**Kick-off memo: shuttle station for the handling experiments**

Our research group studies how a family of workpieces behaves when it is clamped, carried, raised and turned. We now do this by hand and the results scatter. We need a guarded shuttle station: a carriage with a clamping nest, a lift and a turning gripper. We will build one, for our own use.

**Workpiece, up to 2 kg**
- Foot: 14 mm thick, 90 to 100 mm long, up to 208 mm wide. Its rear edge is straight over the middle 100 mm and then curves forward at R154.
- Neck: 124 mm wide, reaching back. Each flank has a pocket 5 mm deep, its middle 64.5 mm behind and 56 mm above the foot's lower rear edge.

**Motion**
- Carry 320 mm between two fixed positions at 300 mm/s.
- Lift 200 mm at 250 mm/s, stopping at any height.
- Once raised, turn up to 90° each way from level at 180°/s, stopping at any angle.

**Use and safety**
- The operator lays every part in by hand at the front, and this must be quick. Distances follow ISO 13855. The other sides are closed, but we must reach the mechanism from the left, right and rear.
- If power or air fails, a gripped part must not drop and the lift must not sink. After an emergency stop, the carriage must move by hand.
- Pieces that touch the workpiece must be exchangeable.
- It runs for hours a day in a clean, dry laboratory.

**Site**
- 230 V, at most 600 W; compressed air at 6 bar.
- It bolts to our stand, whose closed, flat top we can drill to suit.
- Above the stand, guard shut: at most 1.3 m wide, 1.75 m deep and 0.8 m high.
- At most 200 kg without the stand, for our hoist.

This is a mid-priced machine: spend where it helps accuracy or safety, and buy standard units where they exist.

## Design

**What the part and the motions demand**

The part weighs 2 × 9.81 = 20 N. Its foot lies well ahead of the pockets, so the gripper holds it overhung. The carriage needs two positions; lift and turn need any position. The supply leaves 600 W for everything.

**Where the gripper stands, and what drives each axis**

| Choice | Taken | Rejected | Why |
|---|---|---|---|
| Gripper | on the carriage, with the nest | fixed at the rear | the pockets would then meet the fingers only as well as the carriage stops |
| Carry | air cylinder, shock absorbers | third 200 W servo | 3 × 200 + 120 W for 24 V = 720 W |
| Lift | servo and ball screw | air cylinder | has only its ends as sure positions |
| Hold | fingers in the pockets | friction pads | at µ = 0.2 they need 20 / (2 × 0.2) = 50 N each; a 16 mm cylinder gives 45 N |
| Front | light curtain | door | must be opened for every part |
| Base, 25 mm | aluminium, 63 kg | steel | 0.93 m² × 25 mm weighs 183 kg, nearly the whole limit |

**Carrying 320 mm and stopping softly**

Four size 20 runner blocks on rails 270 mm apart carry a plate 314 × 432 × 20 mm. Its underside is 28 mm above the base, so a 45 mm square cylinder cannot go beneath it and stands outside the right rail.

The 32 mm bore gives 434 N out and 373 N in at 6 bar, at 90 % efficiency. With 29 kg moving, an absorber takes ½ × 29 × 0.3² + 434 × 0.010 = 5.6 J; it is rated 9 J. Most of that is the cylinder's push, so carrying the upright along costs little. The offset cylinder and absorber twist the carriage by about 120 Nm while braking, or 240 N on each block over their 249.5 mm spacing.

**A nest for feet of 90 to 100 mm**

The rear bar's hollow front follows the foot's edge and centres it. A pusher closes the gap from 102.5 to 87.5 mm, which leaves 2.5 mm at each end of the size range. Two jaws with 20° wedges press the foot's rear corners down. Nest floor, rear bar, pusher, jaws and fingers are screwed on, so they can be exchanged.

**Lifting past a window**

The swivel's gear motor passes through a window 78 mm wide in the back plate, so the ball screw stands 126 mm to the side. With a lead of 5 mm, 250 mm/s needs 3,000 rpm, the motor's rated speed. Its 0.64 Nm gives 2π × 0.64 × 0.9 / 0.005 = 720 N; slide, gripper and part weigh about 90 N.

That offset loads the four size 12 blocks with 90 × 0.126 / 0.09 / 2 = 63 N each. The overhung part and gripper add about 60 N. A brake in the motor holds the height.

**Turning and gripping**

Turned upright, the foot lies up to 67 mm beside the axis: 20 × 0.067 = 1.3 Nm. Reaching 180°/s in 0.1 s adds about 1 Nm. The same motor with a 10:1 gearbox gives 6 Nm.

The gearbox's own bearings carry the spindle's tail, and one 6805 steadies its front. That bearing floats axially in its seat, so the two do not fight.

One cylinder moves the right jaw; a rocker and two links move the left one opposite to it. The open tips stand 66 mm from the middle and clear the neck by 4 mm. They meet the pocket floors at 57 mm with 1 mm of stroke left. The fingers stand 1 mm ahead of the pockets, and their lead-in of 1.5 mm draws the part off the rear bar before it rises.

**Keeping hands out of an open front**

At the front position the nearest hard moving part is 383 mm behind the curtain's beams. With 14 mm resolution, ISO 13855 then allows 383 / 2000 = 0.19 s to a standstill. The guard reaches 232 mm behind the base plate, because the gear motor's tail travels past the plate's rear edge. Three interlocked doors give access from left, rear and right. At its rear position the carriage stands under 40 mm from the left door, too near for a door that opens in mid-stroke. The door switches therefore lock, and the safety controller frees them only 2 s after it has cut drives and air. The longest motion, the carriage's stroke, lasts 320 / 300 = 1.1 s, so everything then stands still. Between cycles, the reset button held down asks for the doors; in a power cut, a key through a hole in the roof frees each lock.

**Pieces for a single machine**

With one machine to build, nothing repays a mould or a die.

| Pieces | Material | Process and what it asks |
|---|---|---|
| Base plate | aluminium 6061-T6 | routed; all holes from one zero |
| Carriage, upright, nest, bearing blocks, crossbar, jaw carriers | aluminium 6061-T6 | milled; inside corners with a cutter's radius |
| Drive bracket, stops, fingers, rail saddles | steel C45 | milled from flat |
| Swivel housing, cover, hub | aluminium 6061-T6 | turned, then drilled |
| Spindle | steel C45 | turned, broached with a run-out hole, journal ground |
| Rocker; links | phosphor bronze | milled; laser-cut and reamed |
| Guard bars and posts | aluminium 6063-T6 | slotted profile, sawn |
| Panes, 5 mm | polycarbonate | routed |
| Front shelf, valve and mounting plates | aluminium 6061-T6 | laser-cut flat |

Guides, cylinders, absorbers, ball screw, motors, gearbox, bearings, chain, valves, safety devices and cabinet are bought.

**Lines that flex for hours**

The servo cables need a bend radius of 60 mm; the energy chain gives 62 mm. Shelves part cables from tubes, and a comb at each end relieves them. Lines to the slide hang in a loop behind the back plate, tied at both ends. The swivel motor's cable hangs between ties 153 mm apart. A springy loop is no true half circle: its tightest radius is about its width / 2.4, here 64 mm, where ties 117 mm apart would give 49 mm. That holds while it hangs free, about 0.83 × 153 = 127 mm deep. With the slide at the bottom, the leads lie only 131 - 61 = 70 mm below the motor's tie, so the loop is squeezed and may bend under 60 mm there. Its life is to be tested; its tightest bend, and its room above the leads with the slide at the bottom, are to be measured. If it bends too tightly, the motor's tie must sit higher.

**Building it**

1. Push the rails against their pins and screw them down; fit the stops.
2. Build carriage and upright on the bench, then screw them to the runner blocks.
3. Fit the nest, the ball screw unit on its dowels, and the slide. Tighten the nut carrier last, with the slide at the top, where the fixed bearings centre the nut.
4. Fit gear motor, swivel and gripper; the long link follows.
5. Add cylinder, chain, guard, valves and cabinet.

**Check against the brief**

- Workpiece: 2 kg on all axes by calculation, and foot lengths met. Foot widths under 194 mm missed: the wedges pass beside the foot, and only the pusher holds it. These feet need further pairs of jaws with wedges nearer the middle; how far in they can reach beside the neck has to be worked out.
- Carry 320 mm: met, between stops at -250 and +70 mm. 300 mm/s: to be tested, as throttles set it.
- Lift 200 mm at 250 mm/s, any height: met, at the motor's rated speed and with 338 N, as limited below, for 90 N of weight.
- Turn 90° each way at 180°/s, any angle: met once raised, but only in the top 30 mm of the lift. The gripper reaches 172 mm from its axis, which then stands at least 249 mm above the carriage; that leaves 77 mm for the nest and its lines, whose highest piece, the locator, takes 52 mm. The motor turns at 180 / 360 × 60 × 10 = 300 rpm of its 3,000.
- Open front to ISO 13855: to be tested. The distance has almost no reserve, so a stop slower than 0.19 s means moving the curtain.
- Doors to ISO 13855: met, as they stay locked for 2 s after the cut and the longest motion lasts 1.1 s.
- Access from three sides: met, by doors 398, 481 and 671 mm wide.
- Power or air failure: the lift's brake and a check valve in the closing port of the gripper's cylinder hold the part; to be tested. At the valves, the check would not cover a burst tube beyond it. Air to the opening port frees it, or its hand release. The nest's clamps open without power, so a part in the nest then only lies there.
- Carriage free after an emergency stop: a release bleeds both cylinder ends; to be tested. The next stroke starts without air to brake it, so start-up orifices must slow it.
- Exchangeable contact pieces: met, as all five kinds are screwed on.
- Power: 2 × 200 + 120 = 520 W before the drives' losses; to be tested. Air at 6 bar: met, as it gives each finger 45 N for a part of 20 N, and the carriage at least 373 N.
- Size: 1,143 × 1,565 × 683 mm over cabinet, handles and buttons, met.
- Mass: estimated at 150 kg; to be weighed.
- Cost: not costed.
- Stand: met, as the base plate has five 24 mm holes for its bolts, which the closed top shuts from below.
- Quick loading: no door to open, and air closes the clamps; the time per part is to be measured.
- Hours a day: not shown. The life of guides, ball screw and bearings, and the absorbers' load per hour, have to be worked out from catalogue ratings before release.

One more weak spot: the lift motor can peak at 2,150 N, but the nut carrier's two M4 screws hold only about 470 N by friction: 4,000 × 0.15 = 600 N each, less the twist from a ball screw 19 mm beside them. That covers the 90 N of weight but not the rated 720 N, so the amplifier limits the motor to 0.3 Nm, or 720 × 0.3 / 0.64 = 338 N.

**Jaws still to come**

The model that follows doesn't yet have the jaws for narrow feet. They hold up only work with feet under 194 mm.

design.py (build123d, millimetres) builds the pieces and their assembly, and ends with product, the parts list, where each made piece names the folder of its shop programs. Part 1 of 5:

FILE: design.py
"""Shuttle station: an air-driven carriage with a clamping nest, a servo lift and a swivelling gripper, in a glazed guard."""

import math
from functools import cache

from build123d import *


# The workpiece weighs up to 2 kg. Its foot is 14 thick, 90 to 100 long and up to 208 wide; its neck, 124 wide, reaches back over the locator
# Each flank of the neck has a pocket 5 deep for a finger, so its shape carries the load, not friction
# It is laid in the nest by hand, under the raised gripper, and clamped; on the way to the rear the gripper comes down; there the clamps let go, and it is gripped, lifted, turned and set down
# Its pockets lie 1 behind the fingers, whose tips draw it off the rear bar, so that it rises and comes down clear of that bar

X, Y, Z = Vector(1, 0, 0), Vector(0, 1, 0), Vector(0, 0, 1)
SIDES = (-1, 1)

# Metric screws: pitch, clearance hole, head, counterbore, key
PITCH = {3: 0.5, 4: 0.7, 5: 0.8, 6: 1, 8: 1.25}
CLEARANCE = {3: 3.4, 4: 4.5, 5: 5.5, 6: 6.6}
HEAD = {3: 5.5, 4: 7, 5: 8.5, 6: 10}
COUNTERBORE = {3: 6.5, 4: 8, 5: 9.5, 6: 11}
KEY = {3: 2.5, 4: 3, 5: 4, 6: 5}
TIGHT, EASY = -0.02, 0.03  # reamed holes for a dowel that is pressed, and for one that slips
LEAD_IN = 0.5
CORNER = 4.5  # inside corners that a cutter of 8 leaves

# Base plate. Datum: its top face, midway between the rails and 4 in front of their front ends
BASE_T = 25
BASE_FRONT = -200
BASE_REAR = 828
BASE_HOLE_D, BASE_HOLES = 24, [(-250, -40), (250, -40), (-250, 297), (250, 297), (0, 795)]
SILL_HOLE_D, SILL_HOLES = 30, [(-500, 162), (500, 162)]
OPENING_Y, OPENING_L, OPENING_W, OPENING_RIM, OPENING_RIM_DEPTH = 129, 222, 40, 7, 1
CENTRE_Y, CENTRE_W, CENTRE_L, CENTRE_T = 101, 178, 123, 12
CENTRE_STEP_L, CENTRE_STEP = 12, 2
CENTRE_SCREWS = [(x, y, CENTRE_T) for x in (-79, 0, 79) for y in (64, 116)]
KEY_Y, KEY_L, KEY_W, KEY_H = 8.1, 110, 12, 12
KEY_SCREW_X = 40

# Shuttle guides, size 20
RAIL_X, RAIL_W, RAIL_H = 135, 20, 15.5
RAIL_Y, RAIL_L = 4, 700
RAIL_HOLES = [16 + 60 * k for k in range(12)]
RAIL_SEAT = 7
RAIL_PIN_D, RAIL_PIN_L, RAIL_PIN_PROUD = 5, 12, 4
RAIL_PINS = [(s * (RAIL_X - RAIL_W / 2 - RAIL_PIN_D / 2), 48 + 125 * k, 0) for s in SIDES for k in range(6)]
BLOCK_W, BLOCK_L, BLOCK_H, BLOCK_HOLES = 44, 69, 28, 32
SADDLE_Y, SADDLE_L, SADDLE_X, SADDLE_Z, SADDLE_SCREW_Z = 10, 8, (-13, 15), (9, 19), 13

# Shuttle cylinder, ISO 15552, bore 32
CYLINDER_X, CYLINDER_Y, CYLINDER_Z = 191, -55, 32
CYLINDER_L, CAP_L, CAP_W, CAP_BOLTS, SPIGOT_D, ROD_D, BORE = 460, 28, 45, 32.5, 30, 12, 32
ROD_SHOULDER = 737
FOOT_T, FOOT_REACH, FOOT_HOLE, FOOT_PITCH = 4, 31, 24, 32
SHUTTLE = (-250, 70)

# End stops: 29 kg at 0.3 m/s, pushed on by the cylinder, bring 5.6 J to an absorber
STOP_X, STOP_Z, STOP_W, STOP_L, STOP_H, STOP_SCREW_X = -66, 10, 46, 15, 19, 15
ABSORBER_D, ABSORBER_NOSE, ABSORBER_L, ABSORBER_STROKE = 12, 12, 52, 10
STOP_LUG_T, STOP_LUG_Z, STOP_LUG_SCREWS = 12, (-45, -3), [(s * 12, -15) for s in SIDES]

# Carriage. Datum: the middle of its front top edge
CAR_Y, CAR_W, CAR_L, CAR_T = 268, 314, 432, 20
CAR_TOP = BLOCK_H + CAR_T
CUTOUT_W, CUTOUT_L, CUTOUT_R = 202, 85, 7
BLOCK_Y = (38.5, 288)  # rear pair
BLOCK_SCREWS = [(s * RAIL_X + i * BLOCK_HOLES / 2, y + j * BLOCK_HOLES / 2, 0) for s in SIDES for y in BLOCK_Y for i in SIDES for j in SIDES]
HOLDER_X, HOLDER_W, HOLDER_T, HOLDER_H, HOLDER_HOLE_D, HOLDER_HOLE_Z, HOLDER_SCREW_Z = 103, 18, 10, 40, 14, -31, (-5, -15)
CHANNEL_Y, CHANNEL_W, CHANNEL_DEPTH, CHANNEL_MOUTH_X = 238, 22, 10, (112, 141)  # the lines cross the underside in it, clear of stop and rails
CHANNEL_COVER_X, CHANNEL_COVER_W, CHANNEL_COVER_T, CHANNEL_COVER_RIM = (-94, 60), 48, 1.5, 6
CHANNEL_SCREWS = [(x - s * CHANNEL_COVER_RIM, CHANNEL_Y + t * (CHANNEL_COVER_W / 2 - CHANNEL_COVER_RIM)) for s, x in zip(SIDES, CHANNEL_COVER_X) for t in SIDES]

# Nest, from the carriage's datum
NEST_TOP, NEST_DECK = 35, 24
FRONT_BAR_W, FRONT_BAR_Y, FRONT_BAR_T, FRONT_BAR_HOLES = 298, 7, 12, [(-69, 13), (69, 13)]
FLOOR_W, FLOOR_Y, FLOOR_T = 223.8, (19, 152), 12
FLOOR_SCREWS = [(x, 97, FLOOR_T) for x in (-77, 0, 77)]
FLOOR_DOWELS = [(-64, 52), (64, 52)]
FLOOR_HOLE_D = 7
FLOOR_HOLES = [(s * x, y) for s in SIDES for x, y in ((34, 115), (63, 115), (86, 113), (34, 84), (48, 69))] + [(-52, 104), (-90, 100), (-104, 103)]
REAR_BAR_Y, REAR_BAR_END_Y, REAR_BAR_FLAT = 130, 117, 100
REAR_BAR_SCREWS, REAR_BAR_LEAD_IN = [(s * 60, 142) for s in SIDES], 3  # between the jaws' wings
REAR_BAR_HOLE_D, REAR_BAR_HOLE_Z = 4, 16.5
SIDE_X, SIDE_W, SIDE_NECK_W = 130, 36, 21
SIDE_Y = (5, 57, 104, 137)  # nose, start of the neck, its end, tail
TONGUE_H, TONGUE_SCREW_X, BUTTON_Z = 19, 9.5, 5.5
SIDE_SCREWS = [(12.5, TONGUE_H), (116, NEST_DECK)]  # y and the height of the face
LEVER_Y, LEVER_Z, LEVER_STUD = 128, 18, 45
CLAMP_STROKE = 15
CLAMP_PLATE_Y, CLAMP_Y, CLAMP_L, CLAMP_W = (139, 151), 167, 59, 34
CLAMP_PORT_X, CLAMP_PORT_Z, ELBOW_OUTLETS, ELBOW_L = 6, 25, (7, 17), 14  # in the rear face
CLAMP_SCREWS = [(i * 6.5, y) for i in SIDES for y in (30, 52)]
JAW_T, JAW_X, JAW_WING_X, JAW_WING_Y, JAW_NOTCH_W, JAW_SCREW_X, JAW_PLAY = 10, (-25, 18), -57, (114, 145), 11, 12, 0.4
JAW_HOLE_D, JAW_HOLES = 4, [(-51, 135), (-37, 135)]
JAW_WEDGE_X, JAW_WEDGE_Y, JAW_WEDGE_ANGLE, JAW_RELIEF = -33, (108, 123), 20, 3.5  # the wedge meets the foot 4 before the stroke ends and presses it down with about 50 N
LOCATOR_T, LOCATOR_H, LOCATOR_TOP_W, LOCATOR_FOOT_W, LOCATOR_W, LOCATOR_SCREW_X, LOCATOR_SENSOR_Z = 10, 52, 30, 64, 88, 39, 38
PUSH_W, PUSH_L, PUSH_Z, PUSH_BOLTS, PUSH_ROD_D = 36, 55, 18, 25, 10
PUSHER_W, PUSHER_T, PUSHER_Z = 60, 8, (12.6, 26)
NEST_SWITCH_X, NEST_SWITCH_Z = -25, 7
LEAD_HOLE_D, LEAD_HOLE_Y = 10, 243

# Upright. Datum: the back plate's front face, at the carriage's top
BACK_T = 15
BACK_Z = (-28, 422)  # top
WINDOW_W, WINDOW_Z, WINDOW_R = 78, (-19, 350), 16
SLOT_X, SLOT_W, SLOT_Z = 106, 18, (-9, 332)
CHEEK_T, CHEEK_H, CHEEK_FOOT, CHEEK_TOP = 15, 304, 112, 35
CHEEK_X = (CAR_W - CHEEK_T) / 2
CHEEK_SCREW_Y, CHEEK_DOWEL_Y, CHEEK_SCREW_Z = (-92, -22), -57, (45, 165, 280)
CHEEK_HOLE_D, CHEEK_HOLE = 22, (-62, 26)
EAR_SCREWS = [(s * 126, BACK_T, -CAR_T / 2) for s in SIDES]
BRACKET_T = 10
BRACKET_OUTLINE = [(134, -29), (214, -29), (214, 4), (186, 47), (174, 47), (166, 22, 7), (134, 22)]
BRACKET_SCREWS = [(145, z) for z in (-18, 10)]
ARM_Y, ARM_T, ARM_Z, ARM_SCREW_Y = -80, 25, (90, 104), (6.5, 18.5)
REAR_BOX = (-110, 20)
STOPS_Y = [CAR_Y + CAR_L + BACK_T + STOP_LUG_T / 2 + end + s * (STOP_LUG_T / 2 + ABSORBER_NOSE + STOP_L / 2) for s, end in zip(SIDES, SHUTTLE)]

# Cable saddles, each from its piece's datum
TIE_D, LEAD_TIE_D, TIE_Y, TIE_BASE, TIE_TAP = 16, 7, 14, 3, 10.5
CARRIAGE_TIES = {"front": (103, 70), "middle": (103, 170), "rear": (58, 290), "left front": (-103, 280), "left rear": (-106, 400)}
BACK_TIES, LIMIT_TIE = {"loop": (62, 60), "hanger": (46, 290)}, (151, 210)
CARRIER_TIE_Y, SLIDE_TIE, CROSSBAR_TIE_X, MOTOR_TIE = -40, (90, 18), -45, (12, 6)
MOTOR_EARTH, MOTOR_STRAP_Z = (-12, 6), -112  # behind the motor's socket, so that the cable's loop is wide enough

# Lift: size 12 miniature guides
LIFT = (-70, 130)
LIFT_RAIL_X, LIFT_RAIL_Z, LIFT_RAIL_L, LIFT_RAIL_W = 87, -21, 400, 12
LIFT_RAIL_HOLES = [12.5 + 25 * k for k in range(16)]
LIFT_PIN_D, LIFT_PIN_L, LIFT_PIN_PROUD = 4, 8, 2
LIFT_PINS = [(s * (LIFT_RAIL_X - LIFT_RAIL_W / 2 - LIFT_PIN_D / 2), 0, 44 + 63.5 * k) for s in SIDES for k in range(5)]
LIFT_BLOCK_H, LIFT_BLOCK_Z, LIFT_BLOCK_HOLES = 13, 45, (20, 15)
SLIDE_Z, SLIDE_W, SLIDE_H, SLIDE_T, SLIDE_EAR_X = 149, 202, 126, 10, 113
SLIDE_SCREWS = [(s * LIFT_RAIL_X + i * LIFT_BLOCK_HOLES[0] / 2, 0, t * LIFT_BLOCK_Z + j * LIFT_BLOCK_HOLES[1] / 2) for s in SIDES for t in SIDES for i in SIDES for j in SIDES]

# Ball screw 12 x 5 behind the back plate
SCREW_X, SCREW_Y, SCREW_D, SCREW_LEAD, SCREW_Z = 126, 48, 12, 5, (56, 342)
NUT_D, NUT_BOLTS, NUT_FLANGE_T = 24, 32, 10
CARRIER_Z, CARRIER_H, CARRIER_W, BLADE_X, BLADE_T, BLADE_SCREW_Z = 10, 30, 42, 107, 10, (7, 23)
FOOT_BLOCK_Z, FOOT_BLOCK_H, FOOT_BLOCK_W, FOOT_SEAT = 41, 20, 32, 12.5
HEAD_BLOCK_H, HEAD_BLOCK_W, HEAD_COVER_T, HEAD_COVER_BOLTS = 20, 42, 5, 28
HEAD_PAIR, HEAD_SEAT = 16, 15.5  # the bearing pair stands proud of its seat, so that the cover clamps its outer rings
HEAD_BLOCK_Z = SCREW_Z[1] + HEAD_SEAT - HEAD_BLOCK_H
MOTOR_PLATE_T, MOTOR_PLATE_W = 15, 62
MOTOR_PLATE_Z = BACK_Z[1] - MOTOR_PLATE_T
DRIVE_DOWEL_D, DRIVE_DOWEL_L = 4, 16
FOOT_FIXING = [(-3, 7), (9, 7)], [(3, 15)]  # screws and dowels: across and up
HEAD_FIXING = [(s * 6.5, 10) for s in SIDES], [(s * 16, 10) for s in SIDES]
MOTOR_FIXING = [(s * 15, 6) for s in SIDES], [(s * 7, 6) for s in SIDES]
LIFT_BUFFER_D, LIFT_BUFFER_L = 22, 14  # a limit switch trips 2 past each end of the lift, and the nut meets a buffer 4 past it
LIFT_BUFFER_GRIP = 0.3  # the buffer's spigot is this much larger than its bore
LIMIT_X, LIMIT_T, LIMIT_Z = 132, 10.5, (SLIDE_Z + CARRIER_Z + LIFT[0] - 2, SLIDE_Z + CARRIER_Z + CARRIER_H + LIFT[1] + 2)
LIMIT_GAP = 1  # from a limit switch's face to the aluminium nut carrier
COUPLING_Z, COUPLING_D, COUPLING_L = 371, 30, 35
MOTOR_W, MOTOR_L, MOTOR_PILOT, MOTOR_BOLTS, MOTOR_FLANGE_T, SHAFT_D = 60, 118, 50, 70, 8, 14  # servo flange 60

# Swivel. Datum: its axis at the slide plate's front face; lengths run forward
TILT = 10
SWIVEL_PLATE_W, SWIVEL_PLATE_Z, SWIVEL_PLATE_T = 134, (-62, 74), 10
SWIVEL_PLATE_SCREWS = [(s * 55, z) for s in SIDES for z in (-48, 28)]
SLIDE_BOX_Z, BOX_SCREW_X = 56, 38
GEAR_L, GEAR_PILOT, GEAR_BOLTS, GEAR_RATIO = 80, 40, 52, 10  # planetary gearbox size 60
HOUSING_D, HOUSING_Z, HOUSING_SPIGOT_L, HOUSING_NECK_D, COVER_T = 64, (10, 77), 14, 33.5, 5
MAIN_BEARING, MAIN_BEARING_FLOAT = (25, 37, 7), 0.5  # one 6805 steadies the spindle and floats in its seat; the gearbox's shaft carries the tail
MAIN_BEARING_Z = HOUSING_Z[1] - MAIN_BEARING_FLOAT - MAIN_BEARING[2]
SPINDLE_TAIL, COLLAR_D, NECK_D, NOSE_D, PILOT_D, SET_SCREW_Z, SOCKET_DEPTH = 4, 28.5, 24.6, 20, 8, 15, 23
HUB_Z, HUB_D, HUB_T, HUB_BOSS_D, HUB_PIN_D, HUB_BOLTS = (165, 187), 66, 10, 36, 6, 52
KEY_WAY_W, KEY_WAY_TO, KEY_WAY_END, RUN_OUT_D = 5, 9.3, 24, 6  # DIN 6885 key on a shaft of 14

# Gripper. Datum: the swivel's axis at the crossbar's front face
CROSSBAR_T, CROSSBAR_L, CROSSBAR_Z, LOBE_R = 10, 300, (13, 34), 34
HUB_SCREWS = [(-HUB_BOLTS / 2, 0), (HUB_BOLTS / 2, 0), (0, -HUB_BOLTS / 2)]
CROSSBAR_HOLE_D, CROSSBAR_HOLE_X = 3.2, 8.5
GRIP_RAIL_X, GRIP_RAIL_Z, GRIP_RAIL_L, GRIP_RAIL_HOLES = 110, 23.5, 76, (-30, -10, 10, 30)  # size 9 miniature guide
GRIP_BLOCK_X, GRIP_BLOCK_H, GRIP_BLOCK_L, GRIP_BLOCK_HOLES = 127, 10, 40, (16, 15)  # long blocks of 18.6 Nm, asked for 8 Nm at most
END_SCREW_X = 66
GRIP_CARRIER_T, GRIP_CARRIER_X, GRIP_CARRIER_Z, GRIP_KNEE = 6, (101, 141), (-20, 37), (119, -2)
PAD_X, PAD_Z = (101, 115), 19
TAB_END, TAB_Z, TAB_SCREW_X = 169, (24, 32), 163
FINGER_T, FINGER_TIP, FINGER_X, FINGER_Z, FINGER_SCREWS = 5, 66, (99, 119), (-19, -3, 18), [(110, 11), (110, -12)]
FINGER_DOWEL_D, FINGER_DOWELS = 3, [(110, 4), (110, -5)]
FINGER_LEAD_IN, FINGER_LEAD_ANGLE = 1.5, 30  # all round the tip
GRIP_STROKE = 10
GRIP_X, GRIP_L, GRIP_SCREW_X, GRIP_PORT_X = 77, 45, (12, 32), (10, 38)
GRIP_W, GRIP_H, GRIP_ROD_Y = 30, 20, 20  # bore 16: 45 N on each finger hold the jaws shut against 20 N when they are turned upright
LUG_X, LUG_TOP, LUG_REAR = 135, 50, 26

# A rocker and two links behind the crossbar move the left jaw opposite to the right one
ROCKER_X, ROCKER_ARM, ROCKER_L, ROCKER_W, ROCKER_T, ROCKER_PIN_D, ROCKER_PIN_L = 58, 12, 34, 12, 12, 6, 20
LINK_T, LINK_W, LINK_EYE_D, LINK_PIN_D, LINK_PLAY = 4, 6, 10, 5, 0.1
LINK_Y = CROSSBAR_T + LINK_PLAY + ROCKER_T  # the faces that the links' screws stand on
LINK_LUG_X, LINK_LUG_TOP, LINK_LUG_PIN = 127, 11, (134, 4.5)
ROCKER_LEAN = math.degrees(math.asin(GRIP_STROKE / 2 / ROCKER_ARM))
ROCKER_ENDS = {s: (ROCKER_X + s * GRIP_STROKE / 2, GRIP_RAIL_Z - s * ROCKER_ARM * math.cos(math.radians(ROCKER_LEAN))) for s in SIDES}  # by the side of the jaw
LUG_ENDS = {s: (s * LINK_LUG_PIN[0], LINK_LUG_PIN[1]) for s in SIDES}

# Energy chain and duct
CHAIN_X, CHAIN_W, CHAIN_H, CHAIN_PITCH, CHAIN_STEP = 286, 36, 27, 32, 30
CHAIN_Y, CHAIN_Z = 351, 14  # the fixed pin
CHAIN_RUNS = (2, 6, 9)  # links in the lower run, the bend and the upper run
CHAIN_TOP = CHAIN_Z + CHAIN_PITCH / math.sin(math.radians(CHAIN_STEP / 2))
CHAIN_END_Y = CHAIN_Y + (CHAIN_RUNS[2] - CHAIN_RUNS[0]) * CHAIN_PITCH
CABLE_LANES = [(-8.2, 5.7, 8), (0.6, 5.7, 8), (8.8, 5.7, 6)]  # across, outward and diameter; a shelf parts the cables from the tubes
TUBE_LANES = [(x, -2.5, 4) for x in (-9, -3, 3, 9)] + [(x, -7.4, 4) for x in (-6, 0, 6)]  # the last takes the earth wire
ARM_HEAD_W, ARM_HEAD_H, ARM_WINDOW, ARM_BOLTS = 44, 42, (26, 20), (24, 33)
DUCT_X, DUCT_Y, DUCT_L, DUCT_W, DUCT_H, DUCT_SCREW_Y = 285, 386, 420, 40, 60, (60, 210, 360)
ANCHOR_SCREWS = [(CHAIN_X + s * 7, CHAIN_Y + 24, 0) for s in SIDES]
HOSE_TIES = [(352, 82, -48), (359, 372, 18)]  # place and heading
EARTH_STUD = (240, 812, 0)

# Switch leads, from the base plate's datum
LEAD_D = 3
FRONT_REED_LEAD = [(198, 18, 53), (199, 34, 58), (200, 130, 58), (207, 270, 58), (219, 321, 58), (257, 354, 56)]
REAR_REED_LEAD = [(198, 336, 53), (198, 346, 59), (198, 375, 59), (212, 372, 62), (218, 328, 61), (257, 357, 53)]
PUSH_LEAD = [(-4, 240, 84), (-4, 212, 84), (8, 208, 68), (30, 208, 62)]
GRIP_LOOP = [(-61, 520, 248), (-43, 540, 302), (-22, 564, 326), (2, 577, 333)]
GRIP_SLACK = [(-73, 524, 224), (-82, 532, 186), (-62, 548, 190)]  # a bight that hangs behind the crossbar until the swivel draws it out

# Guard: slotted profile 30 x 30, slot 8, core 6.8
PROFILE, SLOT_GAP, SLOT_LIP, SLOT_ROOM, SLOT_DEPTH, CORE_D = 30, 8.2, 2.2, 16.5, 9, 6.8
GUARD_H = 650
GUARD_FRONT = -400  # the curtain's beams stand 383 from the nearest moving part: ISO 13855, 2000 mm/s and 0.19 s to a standstill
GUARD = [(-505, GUARD_FRONT + PROFILE), (-505, 397), (-175, 727), (-175, 1030), (312, 1030), (312, 510), (505, 317), (505, GUARD_FRONT + PROFILE)]  # inside corners
WEDGE_TURN, WEDGE_BACK = 45, 10
WEDGE_WIDE = WEDGE_BACK + PROFILE * math.tan(math.radians(WEDGE_TURN / 2))
SETBACK = [0, WEDGE_BACK, WEDGE_WIDE, 0, 0, WEDGE_WIDE, WEDGE_BACK, 0]
WALL_L = [math.dist(GUARD[k], GUARD[k + 1]) - SETBACK[k] - SETBACK[k + 1] for k in range(7)]
WALL_ANGLE = [math.degrees(math.atan2(b[1] - a[1], b[0] - a[0])) for a, b in zip(GUARD, GUARD[1:])]
WALLS = [Pos(*GUARD[k]) * Rot(0, 0, WALL_ANGLE[k]) * Pos(SETBACK[k], 0, 0) for k in range(7)]  # x along the wall, y outward
LEFT, LEFT_CORNER, LEFT_REAR, BACK, RIGHT_REAR, RIGHT_CORNER, RIGHT = range(7)
SILL_SCREWS = [(200, 480, 700), (60, 370), (42, 66), (), (215, 440), (60, 180), (60, 250, 470)]
BARREL_D, BARREL_HOLE_D, BARREL_X, SLOT_SEAT_D = 11, 11.1, 20, 10.5
DOOR_GAP, DOOR_LIFT = 3, 5
DOOR_Z = (PROFILE + DOOR_LIFT, GUARD_H - PROFILE - DOOR_LIFT)
DOORS = {LEFT_CORNER: PROFILE + DOOR_GAP, BACK: DOOR_GAP, RIGHT: DOOR_GAP}  # where each door starts along its wall
HINGE_Z, HINGE_T, HANDLE_Z, HANDLE_PITCH = (130, 520), 8, 400, 100
LOCK_ASIDE, LOCK_KEY_Z, LOCK_KEY_D = 100, 15, 8  # from the door's free edge; the key's place inside the bar, and its hole in the roof
PANE_T, PANE_GRIP, GASKET_GRIP, GASKET_LIP, GASKET_T, GASKET_SQUEEZE = 5, 5, 6, 12, 13, 1.3
PANE_HOLES = {"duct": (RIGHT_REAR, 165, 68, 44), "hoses": (RIGHT_CORNER, 30, 62, 26), "safety": (RIGHT_REAR, 465, 580, 26)}  # wall, along, up, diameter
ROOF_SCREWS, LINTEL_SCREW_X = [(120, 350, 600), (130, 300), (180,), (120, 370), (300,), (120,), (160, 340, 560)], 250
UNDER_SCREWS = {LEFT_REAR: (120, 240), BACK: (120, 370), RIGHT_REAR: (50, 150)}
SHELF_T, SHELF_SIDE_SCREWS, SHELF_FRONT_SCREWS = 3, {LEFT: 150, RIGHT: WALL_L[RIGHT] - 150}, (-400, 0, 400)
CURTAIN_L, CURTAIN_FIELD, CURTAIN_W, CURTAIN_ASIDE, CURTAIN_EAR = 640, 600, 26, 28, 225  # the field overlaps sill and lintel by 5
BUTTON_BOX_Z, BUTTON_BOX_L, BUTTON_BOX_W, BUTTON_BOX_ASIDE, BUTTON_PITCH = 300, 130, 40, 8, 42

# Valve plate and cabinet
VALVE_PLATE_X, VALVE_PLATE_H, VALVE_PLATE_T, VALVE_NOTCH = (20, 236), 204, 5, (48, 82)
VALVE_PLATE_SCREW_X = (70, 200)
MANIFOLD_SCREWS = [(x, z) for x in (33, 104) for z in (145, 165)]
REGULATOR_SCREWS = [(192, 192), (222, 192)]
CHECK_X, CHECK_UP, CHECK_T, CHECK_EAR_T, CHECK_SCREW_X, CHECK_PORTS = (135, 180), (25, 105), 26, 4, (145, 170), (44, 60, 76, 92)
UPRIGHT_AT = (435, 115)  # along the right rear wall
UPRIGHT_SCREWS = (PROFILE / 2, GUARD_H - PROFILE / 2)
BUFFER_D, BUFFER_L, BUFFER_Z = 40, 40, (290, 610)
CABINET_X, CABINET_Z, CABINET_W, CABINET_H, CABINET_D, CABINET_WALL, CABINET_DOOR = 275, 260, 380, 380, 182, 1.5, 14
MOUNTING_W, MOUNTING_H, MOUNTING_T, MOUNTING_NOTCH = 350, 350, 5, 30
MODULES = {  # middle along and up, width, height, depth
    "Servo amplifier": ([(110, 255), (45, 255)], 50, 150, 150),
    "Controller": ([(-70, 265)], 130, 100, 75),
    "Power supply": ([(110, 100)], 40, 100, 110),
    "Safety relay": ([(55, 100)], 23, 100, 115),
    "Contactor": ([(0, 100)], 45, 80, 90),
    "Terminal block": ([(-90, 100)], 100, 50, 45),
}
ENTRY_ROWS = {-22: (8, 8, 6, 4), -40: (4,) * 6, -55: (3,) * 9, -68: (1.5,) * 4}  # the cables that pass the cabinet's floor
ENTRY_HOLES = [(128 + 44 * k / (len(row) - 1), z, d) for z, row in ENTRY_ROWS.items() for k, d in enumerate(row)]


# Features that the pieces share


def span(size):
    """A pair stands as it is; a single size lies about the middle."""
    return sorted(size) if isinstance(size, (tuple, list)) else (-size / 2, size / 2)


def seats(points, way, sink=0):
    """Places whose -z points along way, sunk so far below each point."""
    across = X if abs(way.X) < 0.9 else Y
    return [Plane(Vector(p) + way * sink, x_dir=across, z_dir=-way).location for p in points]


def circle_of(d, count=4, start=45):
    return [(d / 2 * math.cos(math.radians(start + 360 * k / count)), d / 2 * math.sin(math.radians(start + 360 * k / count))) for k in range(count)]


def square_of(w, h=None):
    return [(i * w / 2, j * (h or w) / 2) for i in SIDES for j in SIDES]


def block(x, y, z, mode=Mode.ADD):
    x, y, z = span(x), span(y), span(z)
    with Locations((x[0], y[0], z[0])):
        Box(x[1] - x[0], y[1] - y[0], z[1] - z[0], align=Align.MIN, mode=mode)


def rods(d, points, way, length, sink=0, mode=Mode.ADD):
    with Locations(*seats(points, way, sink)):
        Cylinder(d / 2, length, align=(Align.CENTER, Align.CENTER, Align.MAX), mode=mode)


def drill(d, points, way, depth, sink=0):
    rods(d, points, way, depth, sink, Mode.SUBTRACT)


def taper(d, small, points, way):
    """A 90 degree countersink from d down to small."""
    with Locations(*seats(points, way)):
        Cone(small / 2, d / 2, (d - small) / 2, align=(Align.CENTER, Align.CENTER, Align.MAX), mode=Mode.SUBTRACT)


def bore(d, points, way, depth):
    """A seat with its lead-in."""
    drill(d, points, way, depth)
    taper(d + 2 * LEAD_IN, d, points, way)


def pin_hole(d, points, way, depth):
    """A blind reamed hole that ends in the drill's point."""
    drill(d, points, way, depth)
    with Locations(*seats(points, way, depth)):
        Cone(0, d / 2, 0.3 * d, align=(Align.CENTER, Align.CENTER, Align.MAX), mode=Mode.SUBTRACT)


def tap(m, points, way, depth):
    """A blind thread over its deeper tap hole."""
    drill(m, points, way, depth)
    drill(round(m - PITCH[m], 1), points, way, depth + 2.5 * PITCH[m])


def counterbore(m, points, way, through, depth=None):
    drill(CLEARANCE[m], points, way, through)
    drill(COUNTERBORE[m], points, way, depth or m + 0.5)


def countersink(m, points, way, through):
    drill(CLEARANCE[m], points, way, through)
    taper(2.24 * m, CLEARANCE[m], points, way)


def hexagon(flats, points, way, length, sink=0, mode=Mode.ADD):
    for place in seats(points, way, sink):
        with BuildSketch(Plane(place)) as section:
            RegularPolygon(flats / 2, 6, major_radius=False)
        extrude(section.sketch, length, dir=way, mode=mode)


def outline(plane, corners):
    """A sketch through corners (u, v) or (u, v, radius)."""
    with BuildSketch(plane) as sketch:
        Polygon(*[c[:2] for c in corners], align=None)
        for u, v, radius in [c for c in corners if len(c) == 3]:
            fillet(sketch.vertices().sort_by_distance((u, v, 0))[0], radius)
    return sketch.sketch


def mirrored(half):
    """The corners of the right half, followed by those of the left."""
    return half + [(-c[0], *c[1:]) for c in reversed(half)]


def rounded(plane, u, v, radius):
    u, v = span(u), span(v)
    with BuildSketch(plane) as sketch:
        with Locations((sum(u) / 2, sum(v) / 2)):
            if 2 * radius < min(u[1] - u[0], v[1] - v[0]):
                RectangleRounded(u[1] - u[0], v[1] - v[0], radius)
            else:
                SlotOverall(max(u[1] - u[0], v[1] - v[0]), 2 * radius, rotation=90 * (v[1] - v[0] > u[1] - u[0]))
    return sketch.sketch


def turned(corners, mode=Mode.ADD):
    """Revolves (diameter, z) about Z."""
    revolve(outline(Plane.XZ, [(d / 2, z) for d, z in corners]), Axis.Z, mode=mode)


def flat(points, z):
    return [(u, v, z) for u, v in points]


def upright(points, y):
    return [(u, y, v) for u, v in points]


# Base


def on_wall(wall, along, out, up):
    return tuple((WALLS[wall] * Pos(along, out, up)).position)


CYLINDER_FOOT_HOLES = [(CYLINDER_X + s * FOOT_PITCH / 2, y, 0) for s in SIDES for y in (CYLINDER_Y - FOOT_HOLE, CYLINDER_Y + CYLINDER_L + FOOT_HOLE)]


def guard_outline(front, rear, radius=()):
    """The outside of the guard between front and rear; radius rounds its square corners."""
    slant = PROFILE * math.tan(math.radians(WEDGE_TURN / 2))
    left, right = GUARD[0][0] - PROFILE, GUARD[7][0] + PROFILE
    left_rear, right_rear = GUARD[2][0] - PROFILE, GUARD[5][0] + PROFILE
    return outline(Plane.XY, [(left, front, *radius), (right, front, *radius), (right, GUARD[6][1] + slant), (right_rear, GUARD[5][1] + slant, 12), (right_rear, rear, *radius),
                              (left_rear, rear, *radius), (left_rear, GUARD[2][1] + slant, 12), (left, GUARD[1][1] + slant)])


def make_base_plate():
    opening = (OPENING_Y - OPENING_W / 2, OPENING_Y + OPENING_W / 2)
    with BuildPart() as plate:
        extrude(guard_outline(BASE_FRONT, BASE_REAR), BASE_T, dir=-Z)
        extrude(rounded(Plane.XY, OPENING_L, opening, OPENING_W / 2), -BASE_T, mode=Mode.SUBTRACT)
        rim = rounded(Plane.XY, OPENING_L + 2 * OPENING_RIM, (opening[0] - OPENING_RIM, opening[1] + OPENING_RIM), OPENING_W / 2 + OPENING_RIM)
        extrude(rim, -OPENING_RIM_DEPTH, mode=Mode.SUBTRACT)
        drill(BASE_HOLE_D, flat(BASE_HOLES, 0), -Z, BASE_T)
        drill(SILL_HOLE_D, flat(SILL_HOLES, 0), -Z, BASE_T)
        pin_hole(RAIL_PIN_D + TIGHT, RAIL_PINS, -Z, RAIL_PIN_L - RAIL_PIN_PROUD + 1)
        tap(5, [(s * RAIL_X, RAIL_Y + y, 0) for s in SIDES for y in RAIL_HOLES], -Z, 12)
        tap(5, [(x, CENTRE_Y + y, 0) for x, y, _ in CENTRE_SCREWS], -Z, 12)
        tap(6, [(STOP_X + s * STOP_SCREW_X, y, 0) for s in SIDES for y in STOPS_Y], -Z, 14)
        tap(5, [on_wall(k, along, PROFILE / 2, 0) for k in range(7) for along in SILL_SCREWS[k]], -Z, 12)
        tap(5, [EARTH_STUD], -Z, 12)
        tap(6, CYLINDER_FOOT_HOLES, -Z, 14)
        tap(4, ANCHOR_SCREWS + [(DUCT_X, DUCT_Y + y, 0) for y in DUCT_SCREW_Y], -Z, 10)
    return plate.part


def make_centre_plate():
    with BuildPart() as plate:
        block(CENTRE_W, (0, CENTRE_L), (0, CENTRE_T))
        counterbore(5, CENTRE_SCREWS + [(s * KEY_SCREW_X, KEY_Y + KEY_W / 2, CENTRE_T) for s in SIDES], -Z, CENTRE_T)
        block(CENTRE_W, (CENTRE_L - CENTRE_STEP_L - 2, CENTRE_L), (CENTRE_T - CENTRE_STEP, CENTRE_T), Mode.SUBTRACT)
    return plate.part


def make_centre_key():
    """Hangs in the oblong opening and squares the centre plate to it."""
    with BuildPart() as key:
        block(KEY_L, KEY_W, (-KEY_H, 0))
        drill(5, [(s * KEY_SCREW_X, 0, 0) for s in SIDES], -Z, KEY_H)
    return key.part


def make_rail_saddle():
    inner = RAIL_W / 2 + 0.05
    with BuildPart() as saddle:
        block(SADDLE_X, SADDLE_L, SADDLE_Z)
        block(2 * inner, SADDLE_L, (SADDLE_Z[0], RAIL_H), Mode.SUBTRACT)
        drill(3, [(SADDLE_X[1], 0, SADDLE_SCREW_Z)], -X, SADDLE_X[1] - inner)
    return saddle.part


def make_stop_block():
    with BuildPart() as stop:
        block(STOP_W, STOP_L, (0, STOP_H))
        drill(ABSORBER_D, [(0, -STOP_L / 2, STOP_Z)], Y, STOP_L)  # M12 x 1
        counterbore(6, [(s * STOP_SCREW_X, 0, STOP_H) for s in SIDES], -Z, STOP_H)
    return stop.part


# Carriage and nest


def make_carriage_plate():
    ear, notch = CUTOUT_W / 2, CAR_L - CUTOUT_L
    with BuildPart() as plate:
        extrude(outline(Plane.XY, mirrored([(CAR_W / 2, 0), (CAR_W / 2, CAR_L), (ear, CAR_L), (ear, notch, CUTOUT_R)])), CAR_T, dir=-Z)
        counterbore(5, BLOCK_SCREWS, -Z, CAR_T, 6)
        tap(5, [(x, y, 0) for x, y, _ in FLOOR_SCREWS], -Z, 11)
        drill(5 + TIGHT, flat(FLOOR_DOWELS, 0), -Z, 8)
        tap(4, [(s * SIDE_X, y, 0) for s in SIDES for y, _ in SIDE_SCREWS], -Z, 12)
        tap(4, [(s * SIDE_X + x, CLAMP_Y + y, 0) for s in SIDES for x, y in CLAMP_SCREWS], -Z, 12)
        channel = (CHANNEL_Y - CHANNEL_W / 2, CHANNEL_Y + CHANNEL_W / 2)
        extrude(rounded(Plane.XY.offset(-CAR_T), 2 * CHANNEL_MOUTH_X[1], channel, CHANNEL_W / 2), CHANNEL_DEPTH, dir=Z, mode=Mode.SUBTRACT)
        for s in SIDES:
            extrude(rounded(Plane.XY, [s * x for x in CHANNEL_MOUTH_X], channel, CHANNEL_W / 2), CAR_T, dir=-Z, mode=Mode.SUBTRACT)
        tap(4, flat(CHANNEL_SCREWS, -CAR_T), Z, 8)
        drill(LEAD_HOLE_D, [(0, LEAD_HOLE_Y, 0)], -Z, CAR_T)
        tap(4, [(s * LOCATOR_SCREW_X, FLOOR_Y[1] + LOCATOR_T / 2, 0) for s in SIDES], -Z, 12)
        drill(6 + TIGHT, [(s * CHEEK_X, CAR_L + CHEEK_DOWEL_Y, 0) for s in SIDES], -Z, 10)
        counterbore(6, [(s * CHEEK_X, CAR_L + y, -CAR_T) for s in SIDES for y in CHEEK_SCREW_Y], Z, CAR_T)
        tap(4, flat(CARRIAGE_TIES.values(), -CAR_T), Z, TIE_TAP)
        tap(4, [(HOLDER_X, 0, z) for z in HOLDER_SCREW_Z], Y, 12)
        tap(6, [(x, CAR_L, z) for x, _, z in EAR_SCREWS], -Y, 14)
    return plate.part


def make_channel_cover():
    with BuildPart() as cover:
        extrude(rounded(Plane.XY, CHANNEL_COVER_X, (CHANNEL_Y - CHANNEL_COVER_W / 2, CHANNEL_Y + CHANNEL_COVER_W / 2), 4), -CHANNEL_COVER_T)
        drill(CLEARANCE[4], flat(CHANNEL_SCREWS, 0), -Z, CHANNEL_COVER_T)
    return cover.part


def make_stop_lug():
    with BuildPart() as lug:
        block(STOP_W, (0, STOP_LUG_T), STOP_LUG_Z)
        drill(CLEARANCE[6], upright(STOP_LUG_SCREWS, 0), Y, STOP_LUG_T)
    return lug.part


def make_cable_holder():
    with BuildPart() as holder:
        block(HOLDER_W, (-HOLDER_T, 0), (-HOLDER_H, 0))
        bore(HOLDER_HOLE_D, [(0, -HOLDER_T, HOLDER_HOLE_Z)], Y, HOLDER_T)
        counterbore(4, [(0, -HOLDER_T, z) for z in HOLDER_SCREW_Z], Y, HOLDER_T, 4)
    return holder.part


def make_nest_floor():
    with BuildPart() as floor:
        block(FLOOR_W, FLOOR_Y, (0, FLOOR_T))
        countersink(5, FLOOR_SCREWS, -Z, FLOOR_T)
        drill(FLOOR_HOLE_D, flat(FLOOR_HOLES, FLOOR_T), -Z, FLOOR_T)
        drill(5 + EASY, flat(FLOOR_DOWELS, FLOOR_T), -Z, FLOOR_T)
        drill(5, flat(REAR_BAR_SCREWS, FLOOR_T), -Z, FLOOR_T)
    return floor.part


def make_nest_rear_bar(lead_in=True):
    end, flat_end, high = FLOOR_W / 2, REAR_BAR_FLAT / 2, NEST_DECK - FLOOR_T
    with BuildPart() as bar:
        with BuildSketch(Plane.XY.offset(FLOOR_T)):
            with BuildLine():
                Polyline((-end, REAR_BAR_END_Y), (-end, FLOOR_Y[1]), (end, FLOOR_Y[1]), (end, REAR_BAR_END_Y))
                Line((-flat_end, REAR_BAR_Y), (flat_end, REAR_BAR_Y))
                for s in SIDES:
                    TangentArc((s * flat_end, REAR_BAR_Y), (s * end, REAR_BAR_END_Y), tangent=(s, 0))
            make_face()
        extrude(amount=high, dir=Z)
        if lead_in:
            chamfer(bar.edges().group_by(Axis.Z)[-1].filter_by(lambda edge: edge.center().Y < REAR_BAR_Y + 1), REAR_BAR_LEAD_IN)
        counterbore(5, flat(REAR_BAR_SCREWS, NEST_DECK), -Z, high)
        pin_hole(REAR_BAR_HOLE_D, [(0, REAR_BAR_Y, REAR_BAR_HOLE_Z)], Y, 8)
    return bar.part


def make_nest_front_bar():
    notch = SIDE_X - SIDE_W / 2 - 0.1
    with BuildPart() as bar:
        extrude(outline(Plane.XZ, mirrored([(notch, 0), (notch, TONGUE_H), (FRONT_BAR_W / 2, TONGUE_H), (FRONT_BAR_W / 2, NEST_TOP)])), FRONT_BAR_T, dir=Y)
        countersink(4, [(s * SIDE_X + i * TONGUE_SCREW_X, FRONT_BAR_T / 2, NEST_TOP) for s in SIDES for i in SIDES], -Z, NEST_TOP - TONGUE_H)
        bore(PUSH_ROD_D + 2, [(0, 0, PUSH_Z)], Y, FRONT_BAR_T)
        drill(4, [(x, 0, PUSH_Z + z) for x, z in square_of(PUSH_BOLTS)], Y, FRONT_BAR_T)
        drill(3, [(NEST_SWITCH_X, 0, NEST_SWITCH_Z)], Y, FRONT_BAR_T)
        drill(3.5, upright(FRONT_BAR_HOLES, 0), Y, FRONT_BAR_T)
    return bar.part


def make_nest_side_bar():
    nose, neck, deck, tail = SIDE_Y
    half, waist = SIDE_W / 2, SIDE_NECK_W / 2
    with BuildPart() as bar:
        corners = [(half, nose), (half, neck), (waist, neck + 4, 7), (waist, deck - 4, 7), (half, deck), (half, tail)]
        extrude(outline(Plane.XY, mirrored(corners)), NEST_TOP, dir=Z)
        block(SIDE_W, (nose, FRONT_BAR_Y + FRONT_BAR_T), (TONGUE_H, NEST_TOP), Mode.SUBTRACT)
        block(SIDE_W, (deck, tail), (NEST_DECK, NEST_TOP), Mode.SUBTRACT)
        for y, z in SIDE_SCREWS:
            counterbore(4, [(0, y, z)], -Z, z)
        tap(4, [(s * TONGUE_SCREW_X, FRONT_BAR_Y + FRONT_BAR_T / 2, TONGUE_H) for s in SIDES], -Z, 11)
        drill(4 + TIGHT, [(0, nose, BUTTON_Z)], Y, 3.5)
        drill(CLEARANCE[5], [(half, LEVER_Y, LEVER_Z)], -X, SIDE_W - 12)
        drill(5, [(-half, LEVER_Y, LEVER_Z)], X, 12)
    return bar.part


JAW_WEDGE = [(JAW_WEDGE_Y[1], 0), (JAW_WEDGE_Y[0], (JAW_WEDGE_Y[1] - JAW_WEDGE_Y[0]) * math.tan(math.radians(JAW_WEDGE_ANGLE)))]  # heel and toe


def jaw_body(wedge):
    """The right jaw, its underside on z = 0. The wedge lies under the wing's root, and the rest of the wing clears the foot."""
    front, rear, notch = SIDE_Y[2] + JAW_PLAY, CLAMP_PLATE_Y[1], JAW_NOTCH_W / 2
    corners = [(JAW_X[1], front), (JAW_X[1], rear), (notch, rear), (notch, CLAMP_PLATE_Y[0] - 4, CORNER), (-notch, CLAMP_PLATE_Y[0] - 4, CORNER), (-notch, rear),
               (JAW_X[0], rear), (JAW_X[0], JAW_WING_Y[1], CORNER), (JAW_WING_X, JAW_WING_Y[1]), (JAW_WING_X, JAW_WING_Y[0]), (JAW_X[0], JAW_WING_Y[0], CORNER), (JAW_X[0], front)]
    extrude(outline(Plane.XY, corners), JAW_T, dir=Z)
    block((JAW_WING_X, JAW_WEDGE_X), JAW_WING_Y, (0, JAW_RELIEF), Mode.SUBTRACT)
    if wedge:
        extrude(outline(Plane.YZ.offset(JAW_WEDGE_X), [*JAW_WEDGE, (JAW_WEDGE_Y[0], 0)]), JAW_X[0] - JAW_WEDGE_X, dir=X, mode=Mode.SUBTRACT)
    drill(CLEARANCE[3], [(s * JAW_SCREW_X, sum(CLAMP_PLATE_Y) / 2, JAW_T) for s in SIDES], -Z, JAW_T)
    drill(JAW_HOLE_D, flat(JAW_HOLES, JAW_T), -Z, JAW_T)


def make_clamp_jaw(wedge=True):
    with BuildPart() as jaw:
        jaw_body(wedge)
    return jaw.part


def make_left_clamp_jaw(wedge=True):
    with BuildPart() as jaw:
        jaw_body(wedge)
        mirror(about=Plane.YZ, mode=Mode.REPLACE)
    return jaw.part


def make_locator():
    foot = LOCATOR_FOOT_W / 2
    with BuildPart() as locator:
        corners = [(LOCATOR_W / 2, 0), (LOCATOR_W / 2, NEST_DECK), (foot, NEST_DECK, CORNER), (LOCATOR_TOP_W / 2, LOCATOR_H)]
        extrude(outline(Plane.XZ, mirrored(corners)), LOCATOR_T, dir=Y)
        drill(CLEARANCE[4], [(s * LOCATOR_SCREW_X, LOCATOR_T / 2, NEST_DECK) for s in SIDES], -Z, NEST_DECK)
        drill(5, [(0, 0, LOCATOR_SENSOR_Z)], Y, LOCATOR_T)  # M5 x 0.5
    return locator.part


def make_pusher():
    with BuildPart() as pusher:
        block(PUSHER_W, (0, PUSHER_T), (PUSHER_Z[0] - PUSH_Z, PUSHER_Z[1] - PUSH_Z))
        countersink(4, [(0, PUSHER_T, 0)], -Y, PUSHER_T)
    return pusher.part


# Upright

LIFT_DRIVE_SCREWS = [(SCREW_X + x, 0, low + z) for low, (places, _) in ((FOOT_BLOCK_Z, FOOT_FIXING), (HEAD_BLOCK_Z, HEAD_FIXING)) for x, z in places]
MOTOR_PLATE_SCREWS = [(SCREW_X + x, 0, MOTOR_PLATE_Z + z) for x, z in MOTOR_FIXING[0]]
DRIVE_DOWELS = [(SCREW_X + x, BACK_T, low + z) for low, (_, places) in ((FOOT_BLOCK_Z, FOOT_FIXING), (HEAD_BLOCK_Z, HEAD_FIXING), (MOTOR_PLATE_Z, MOTOR_FIXING)) for x, z in places]
BACK_SCREWS = EAR_SCREWS + [(s * CHEEK_X, BACK_T, z) for s in SIDES for z in CHEEK_SCREW_Z]
ARM_SCREWS = [(ARM_Y + y, sum(ARM_Z) / 2) for y in ARM_SCREW_Y]


def make_back_plate():
    with BuildPart() as plate:
        block(CAR_W, (0, BACK_T), BACK_Z)
        extrude(rounded(Plane.XZ, WINDOW_W, WINDOW_Z, WINDOW_R), -BACK_T, mode=Mode.SUBTRACT)
        extrude(rounded(Plane.XZ, (SLOT_X - SLOT_W / 2, SLOT_X + SLOT_W / 2), SLOT_Z, SLOT_W / 2), -BACK_T, mode=Mode.SUBTRACT)
        tap(3, [(s * LIFT_RAIL_X, 0, LIFT_RAIL_Z + z) for s in SIDES for z in LIFT_RAIL_HOLES], Y, 8)
        drill(LIFT_PIN_D + TIGHT, LIFT_PINS, Y, LIFT_PIN_L - LIFT_PIN_PROUD + 0.5)
        counterbore(5, LIFT_DRIVE_SCREWS + MOTOR_PLATE_SCREWS, Y, BACK_T)
        drill(DRIVE_DOWEL_D + TIGHT, DRIVE_DOWELS, -Y, DRIVE_DOWEL_L / 2 + 0.5)
        tap(3, [(LIMIT_X, BACK_T, z) for z in LIMIT_Z], -Y, 9.5)
        counterbore(6, BACK_SCREWS, -Y, BACK_T)
        drill(6, upright(BRACKET_SCREWS, BACK_T), -Y, BACK_T)
        tap(6, [(STOP_X + x, BACK_T, z) for x, z in STOP_LUG_SCREWS], -Y, 9.5)
        tap(4, upright([*BACK_TIES.values(), LIMIT_TIE], BACK_T), -Y, TIE_TAP)
        tap(4, [(REAR_BOX[0] + s * BOX_SCREW_X, BACK_T, REAR_BOX[1]) for s in SIDES], -Y, 9)
    return plate.part


def cheek_body():
    extrude(outline(Plane.YZ.offset(-CHEEK_T / 2), [(0, 0), (0, CHEEK_H), (-CHEEK_TOP, CHEEK_H), (-CHEEK_FOOT, 0)]), CHEEK_T, dir=X)
    tap(6, [(0, y, 0) for y in CHEEK_SCREW_Y], Z, 14)
    pin_hole(6 + EASY, [(0, CHEEK_DOWEL_Y, 0)], Z, 11)
    tap(6, [(0, 0, z) for z in CHEEK_SCREW_Z], -Y, 14)


def make_left_cheek():
    with BuildPart() as cheek:
        cheek_body()
    return cheek.part


def make_right_cheek():
    with BuildPart() as cheek:
        cheek_body()
        bore(CHEEK_HOLE_D, [(-CHEEK_T / 2, *CHEEK_HOLE)], X, CHEEK_T)
        counterbore(5, [(-CHEEK_T / 2, y, z) for y, z in ARM_SCREWS], X, CHEEK_T)
    return cheek.part


def make_drive_bracket():
    with BuildPart() as bracket:
        extrude(outline(Plane.XZ, [(c[0] - CYLINDER_X, *c[1:]) for c in BRACKET_OUTLINE]), BRACKET_T, dir=Y)
        drill(CLEARANCE[6], [(x - CYLINDER_X, 0, z) for x, z in BRACKET_SCREWS], Y, BRACKET_T)
        bore(11, [(0, 0, CYLINDER_Z - CAR_TOP)], Y, BRACKET_T)
    return bracket.part


def make_chain_arm():
    """Datum: the middle of the window that the lines leave the chain by."""
    root, head, high = CAR_W / 2 - CHAIN_X, ARM_HEAD_W / 2, ARM_HEAD_H / 2
    low, top = (CAR_TOP + z - CHAIN_TOP for z in ARM_Z)
    with BuildPart() as arm:
        corners = [(root, low), (-head, low, 4.5), (-head, -high), (head, -high), (head, high), (-head, high), (-head - 12, top, 8), (root, top)]
        extrude(outline(Plane.XZ, corners), ARM_T, dir=Y)
        extrude(rounded(Plane.XZ, *ARM_WINDOW, 4.5), -ARM_T, mode=Mode.SUBTRACT)
        drill(CLEARANCE[3], upright(square_of(*ARM_BOLTS), 0), Y, ARM_T)
        tap(5, [(root, y, (low + top) / 2) for y in ARM_SCREW_Y], X, 13)
    return arm.part


# Lift drive. Datum of each piece: the ball screw's axis at its underside

TO_BACK_PLATE = BACK_T - SCREW_Y


def fixing_holes(screw_places, dowel_places):
    """In the face that lies on the back plate; the dowels set the three blocks in one line, along the rails."""
    tap(5, upright(screw_places, TO_BACK_PLATE), Y, 12)
    drill(DRIVE_DOWEL_D + EASY, upright(dowel_places, TO_BACK_PLATE), Y, DRIVE_DOWEL_L / 2 + 1)


def make_foot_block():
    with BuildPart() as foot:
        block(FOOT_BLOCK_W, (TO_BACK_PLATE, FOOT_BLOCK_W / 2), (0, FOOT_BLOCK_H))
        bore(LIFT_BUFFER_D, [(0, 0, FOOT_BLOCK_H)], -Z, FOOT_SEAT)  # 608, floating, under the buffer's spigot
        drill(18, [(0, 0, FOOT_BLOCK_H)], -Z, FOOT_BLOCK_H)
        fixing_holes(*FOOT_FIXING)
    return foot.part


def make_head_block():
    with BuildPart() as head:
        block(HEAD_BLOCK_W, (TO_BACK_PLATE, HEAD_BLOCK_W / 2), (0, HEAD_BLOCK_H))
        bore(26, [(0, 0, HEAD_BLOCK_H)], -Z, HEAD_SEAT)  # two 7000
        bore(LIFT_BUFFER_D, [(0, 0, 0)], Z, HEAD_BLOCK_H)
        tap(3, flat(square_of(HEAD_COVER_BOLTS), HEAD_BLOCK_H), -Z, 6.5)
        fixing_holes(*HEAD_FIXING)
    return head.part


def make_head_cover():
    with BuildPart() as cover:
        extrude(rounded(Plane.XY, HEAD_BLOCK_W - 4, HEAD_BLOCK_W - 4, 4), HEAD_COVER_T)
        drill(22, [(0, 0, 0)], Z, HEAD_COVER_T)
        drill(CLEARANCE[3], flat(square_of(HEAD_COVER_BOLTS), 0), Z, HEAD_COVER_T)
    return cover.part

def make_motor_plate():
    with BuildPart() as plate:
        block(MOTOR_PLATE_W, (TO_BACK_PLATE, MOTOR_PLATE_W / 2), (0, MOTOR_PLATE_T))
        bore(MOTOR_PILOT + EASY, [(0, 0, MOTOR_PLATE_T)], -Z, 3.5)
        drill(COUPLING_D + 2, [(0, 0, 0)], Z, MOTOR_PLATE_T)
        drill(5, flat(circle_of(MOTOR_BOLTS), 0), Z, MOTOR_PLATE_T)
        fixing_holes(*MOTOR_FIXING)
        tap(4, upright([MOTOR_TIE], MOTOR_PLATE_W / 2), -Y, TIE_TAP)
        tap(5, upright([MOTOR_EARTH], MOTOR_PLATE_W / 2), -Y, 10)
    return plate.part


def make_nut_carrier():
    inner, outer, tip, half = BLADE_X - BLADE_T / 2 - SCREW_X, BLADE_X + BLADE_T / 2 - SCREW_X, -LIFT_BLOCK_H - SCREW_Y, CARRIER_W / 2
    target = TO_BACK_PLATE + LIMIT_T + LIMIT_GAP
    with BuildPart() as carrier:
        extrude(outline(Plane.XY, [(inner, tip), (outer, tip), (outer, target, 7), (half, target), (half, half), (inner, half)]), CARRIER_H, dir=Z)
        bore(NUT_D + EASY, [(0, 0, 0)], Z, CARRIER_H)
        tap(4, flat(circle_of(NUT_BOLTS), 0), Z, 12)
        tap(4, [(BLADE_X - SCREW_X, tip, z) for z in BLADE_SCREW_Z], Y, 12)
        tap(4, [(BLADE_X - SCREW_X, CARRIER_TIE_Y, 0)], Z, TIE_TAP)
    return carrier.part


# Slide and swivel

BLADE_SCREWS = [(BLADE_X, 0, CARRIER_Z + z) for z in BLADE_SCREW_Z]
HOUSING_SCREWS = circle_of(GEAR_BOLTS, start=45 + TILT)


def make_slide_plate():
    half, high = SLIDE_W / 2, SLIDE_H / 2
    corners = [(-half, -high), (half, -high), (half, CARRIER_Z, CORNER), (SLIDE_EAR_X, CARRIER_Z), (SLIDE_EAR_X, CARRIER_Z + CARRIER_H), (half, CARRIER_Z + CARRIER_H, CORNER), (half, high), (-half, high)]
    with BuildPart() as plate:
        extrude(outline(Plane.XZ, corners), SLIDE_T, dir=Y)
        bore(GEAR_PILOT + EASY, [(0, 0, 0)], Y, SLIDE_T)
        counterbore(3, SLIDE_SCREWS, Y, SLIDE_T)
        counterbore(5, upright(circle_of(GEAR_BOLTS), 0), Y, SLIDE_T)
        drill(5, upright(SWIVEL_PLATE_SCREWS, 0), Y, SLIDE_T)
        drill(CLEARANCE[4], BLADE_SCREWS, Y, SLIDE_T)
        drill(4, upright([SLIDE_TIE], 0), Y, SLIDE_T)
    return plate.part


def make_swivel_plate():
    half, (low, high) = SWIVEL_PLATE_W / 2, SWIVEL_PLATE_Z
    with BuildPart() as plate:
        extrude(outline(Plane.XZ, mirrored([(half, low, 6), (half, high - 12), (half - 12, high)])), SWIVEL_PLATE_T, dir=-Y)
        bore(GEAR_PILOT + EASY, [(0, -SWIVEL_PLATE_T, 0)], Y, SWIVEL_PLATE_T)
        counterbore(5, upright(HOUSING_SCREWS, 0), -Y, SWIVEL_PLATE_T)
        drill(CLEARANCE[5], upright(SWIVEL_PLATE_SCREWS, 0), -Y, SWIVEL_PLATE_T)
        drill(4, [(s * BOX_SCREW_X, 0, SLIDE_BOX_Z) for s in SIDES], -Y, SWIVEL_PLATE_T)
    return plate.part


def housing_profile():
    rear, front = HOUSING_Z
    tail, seat, floor, c = rear - HOUSING_SPIGOT_L, MAIN_BEARING[1] + 0.02, MAIN_BEARING_Z - MAIN_BEARING_FLOAT, LEAD_IN  # seat G7, masked for anodising
    spigot = GEAR_PILOT - 0.02
    return [(HOUSING_NECK_D, tail), (spigot - 2 * c, tail), (spigot, tail + c), (spigot, rear), (HOUSING_D, rear), (HOUSING_D, front - c), (HOUSING_D - 2 * c, front),
            (seat + 2 * c, front), (seat, front - c), (seat, floor), (HOUSING_NECK_D, floor)]


def make_swivel_housing():
    with BuildPart() as housing:
        turned(housing_profile())
        tap(5, flat(circle_of(GEAR_BOLTS), HOUSING_Z[0]), Z, 13)
        tap(4, flat(circle_of(GEAR_BOLTS), HOUSING_Z[1]), -Z, 9)
        drill(6.5, [(0, HOUSING_D / 2, SET_SCREW_Z)], -Y, HOUSING_D / 2)  # the key reaches the set screw here
    return housing.part
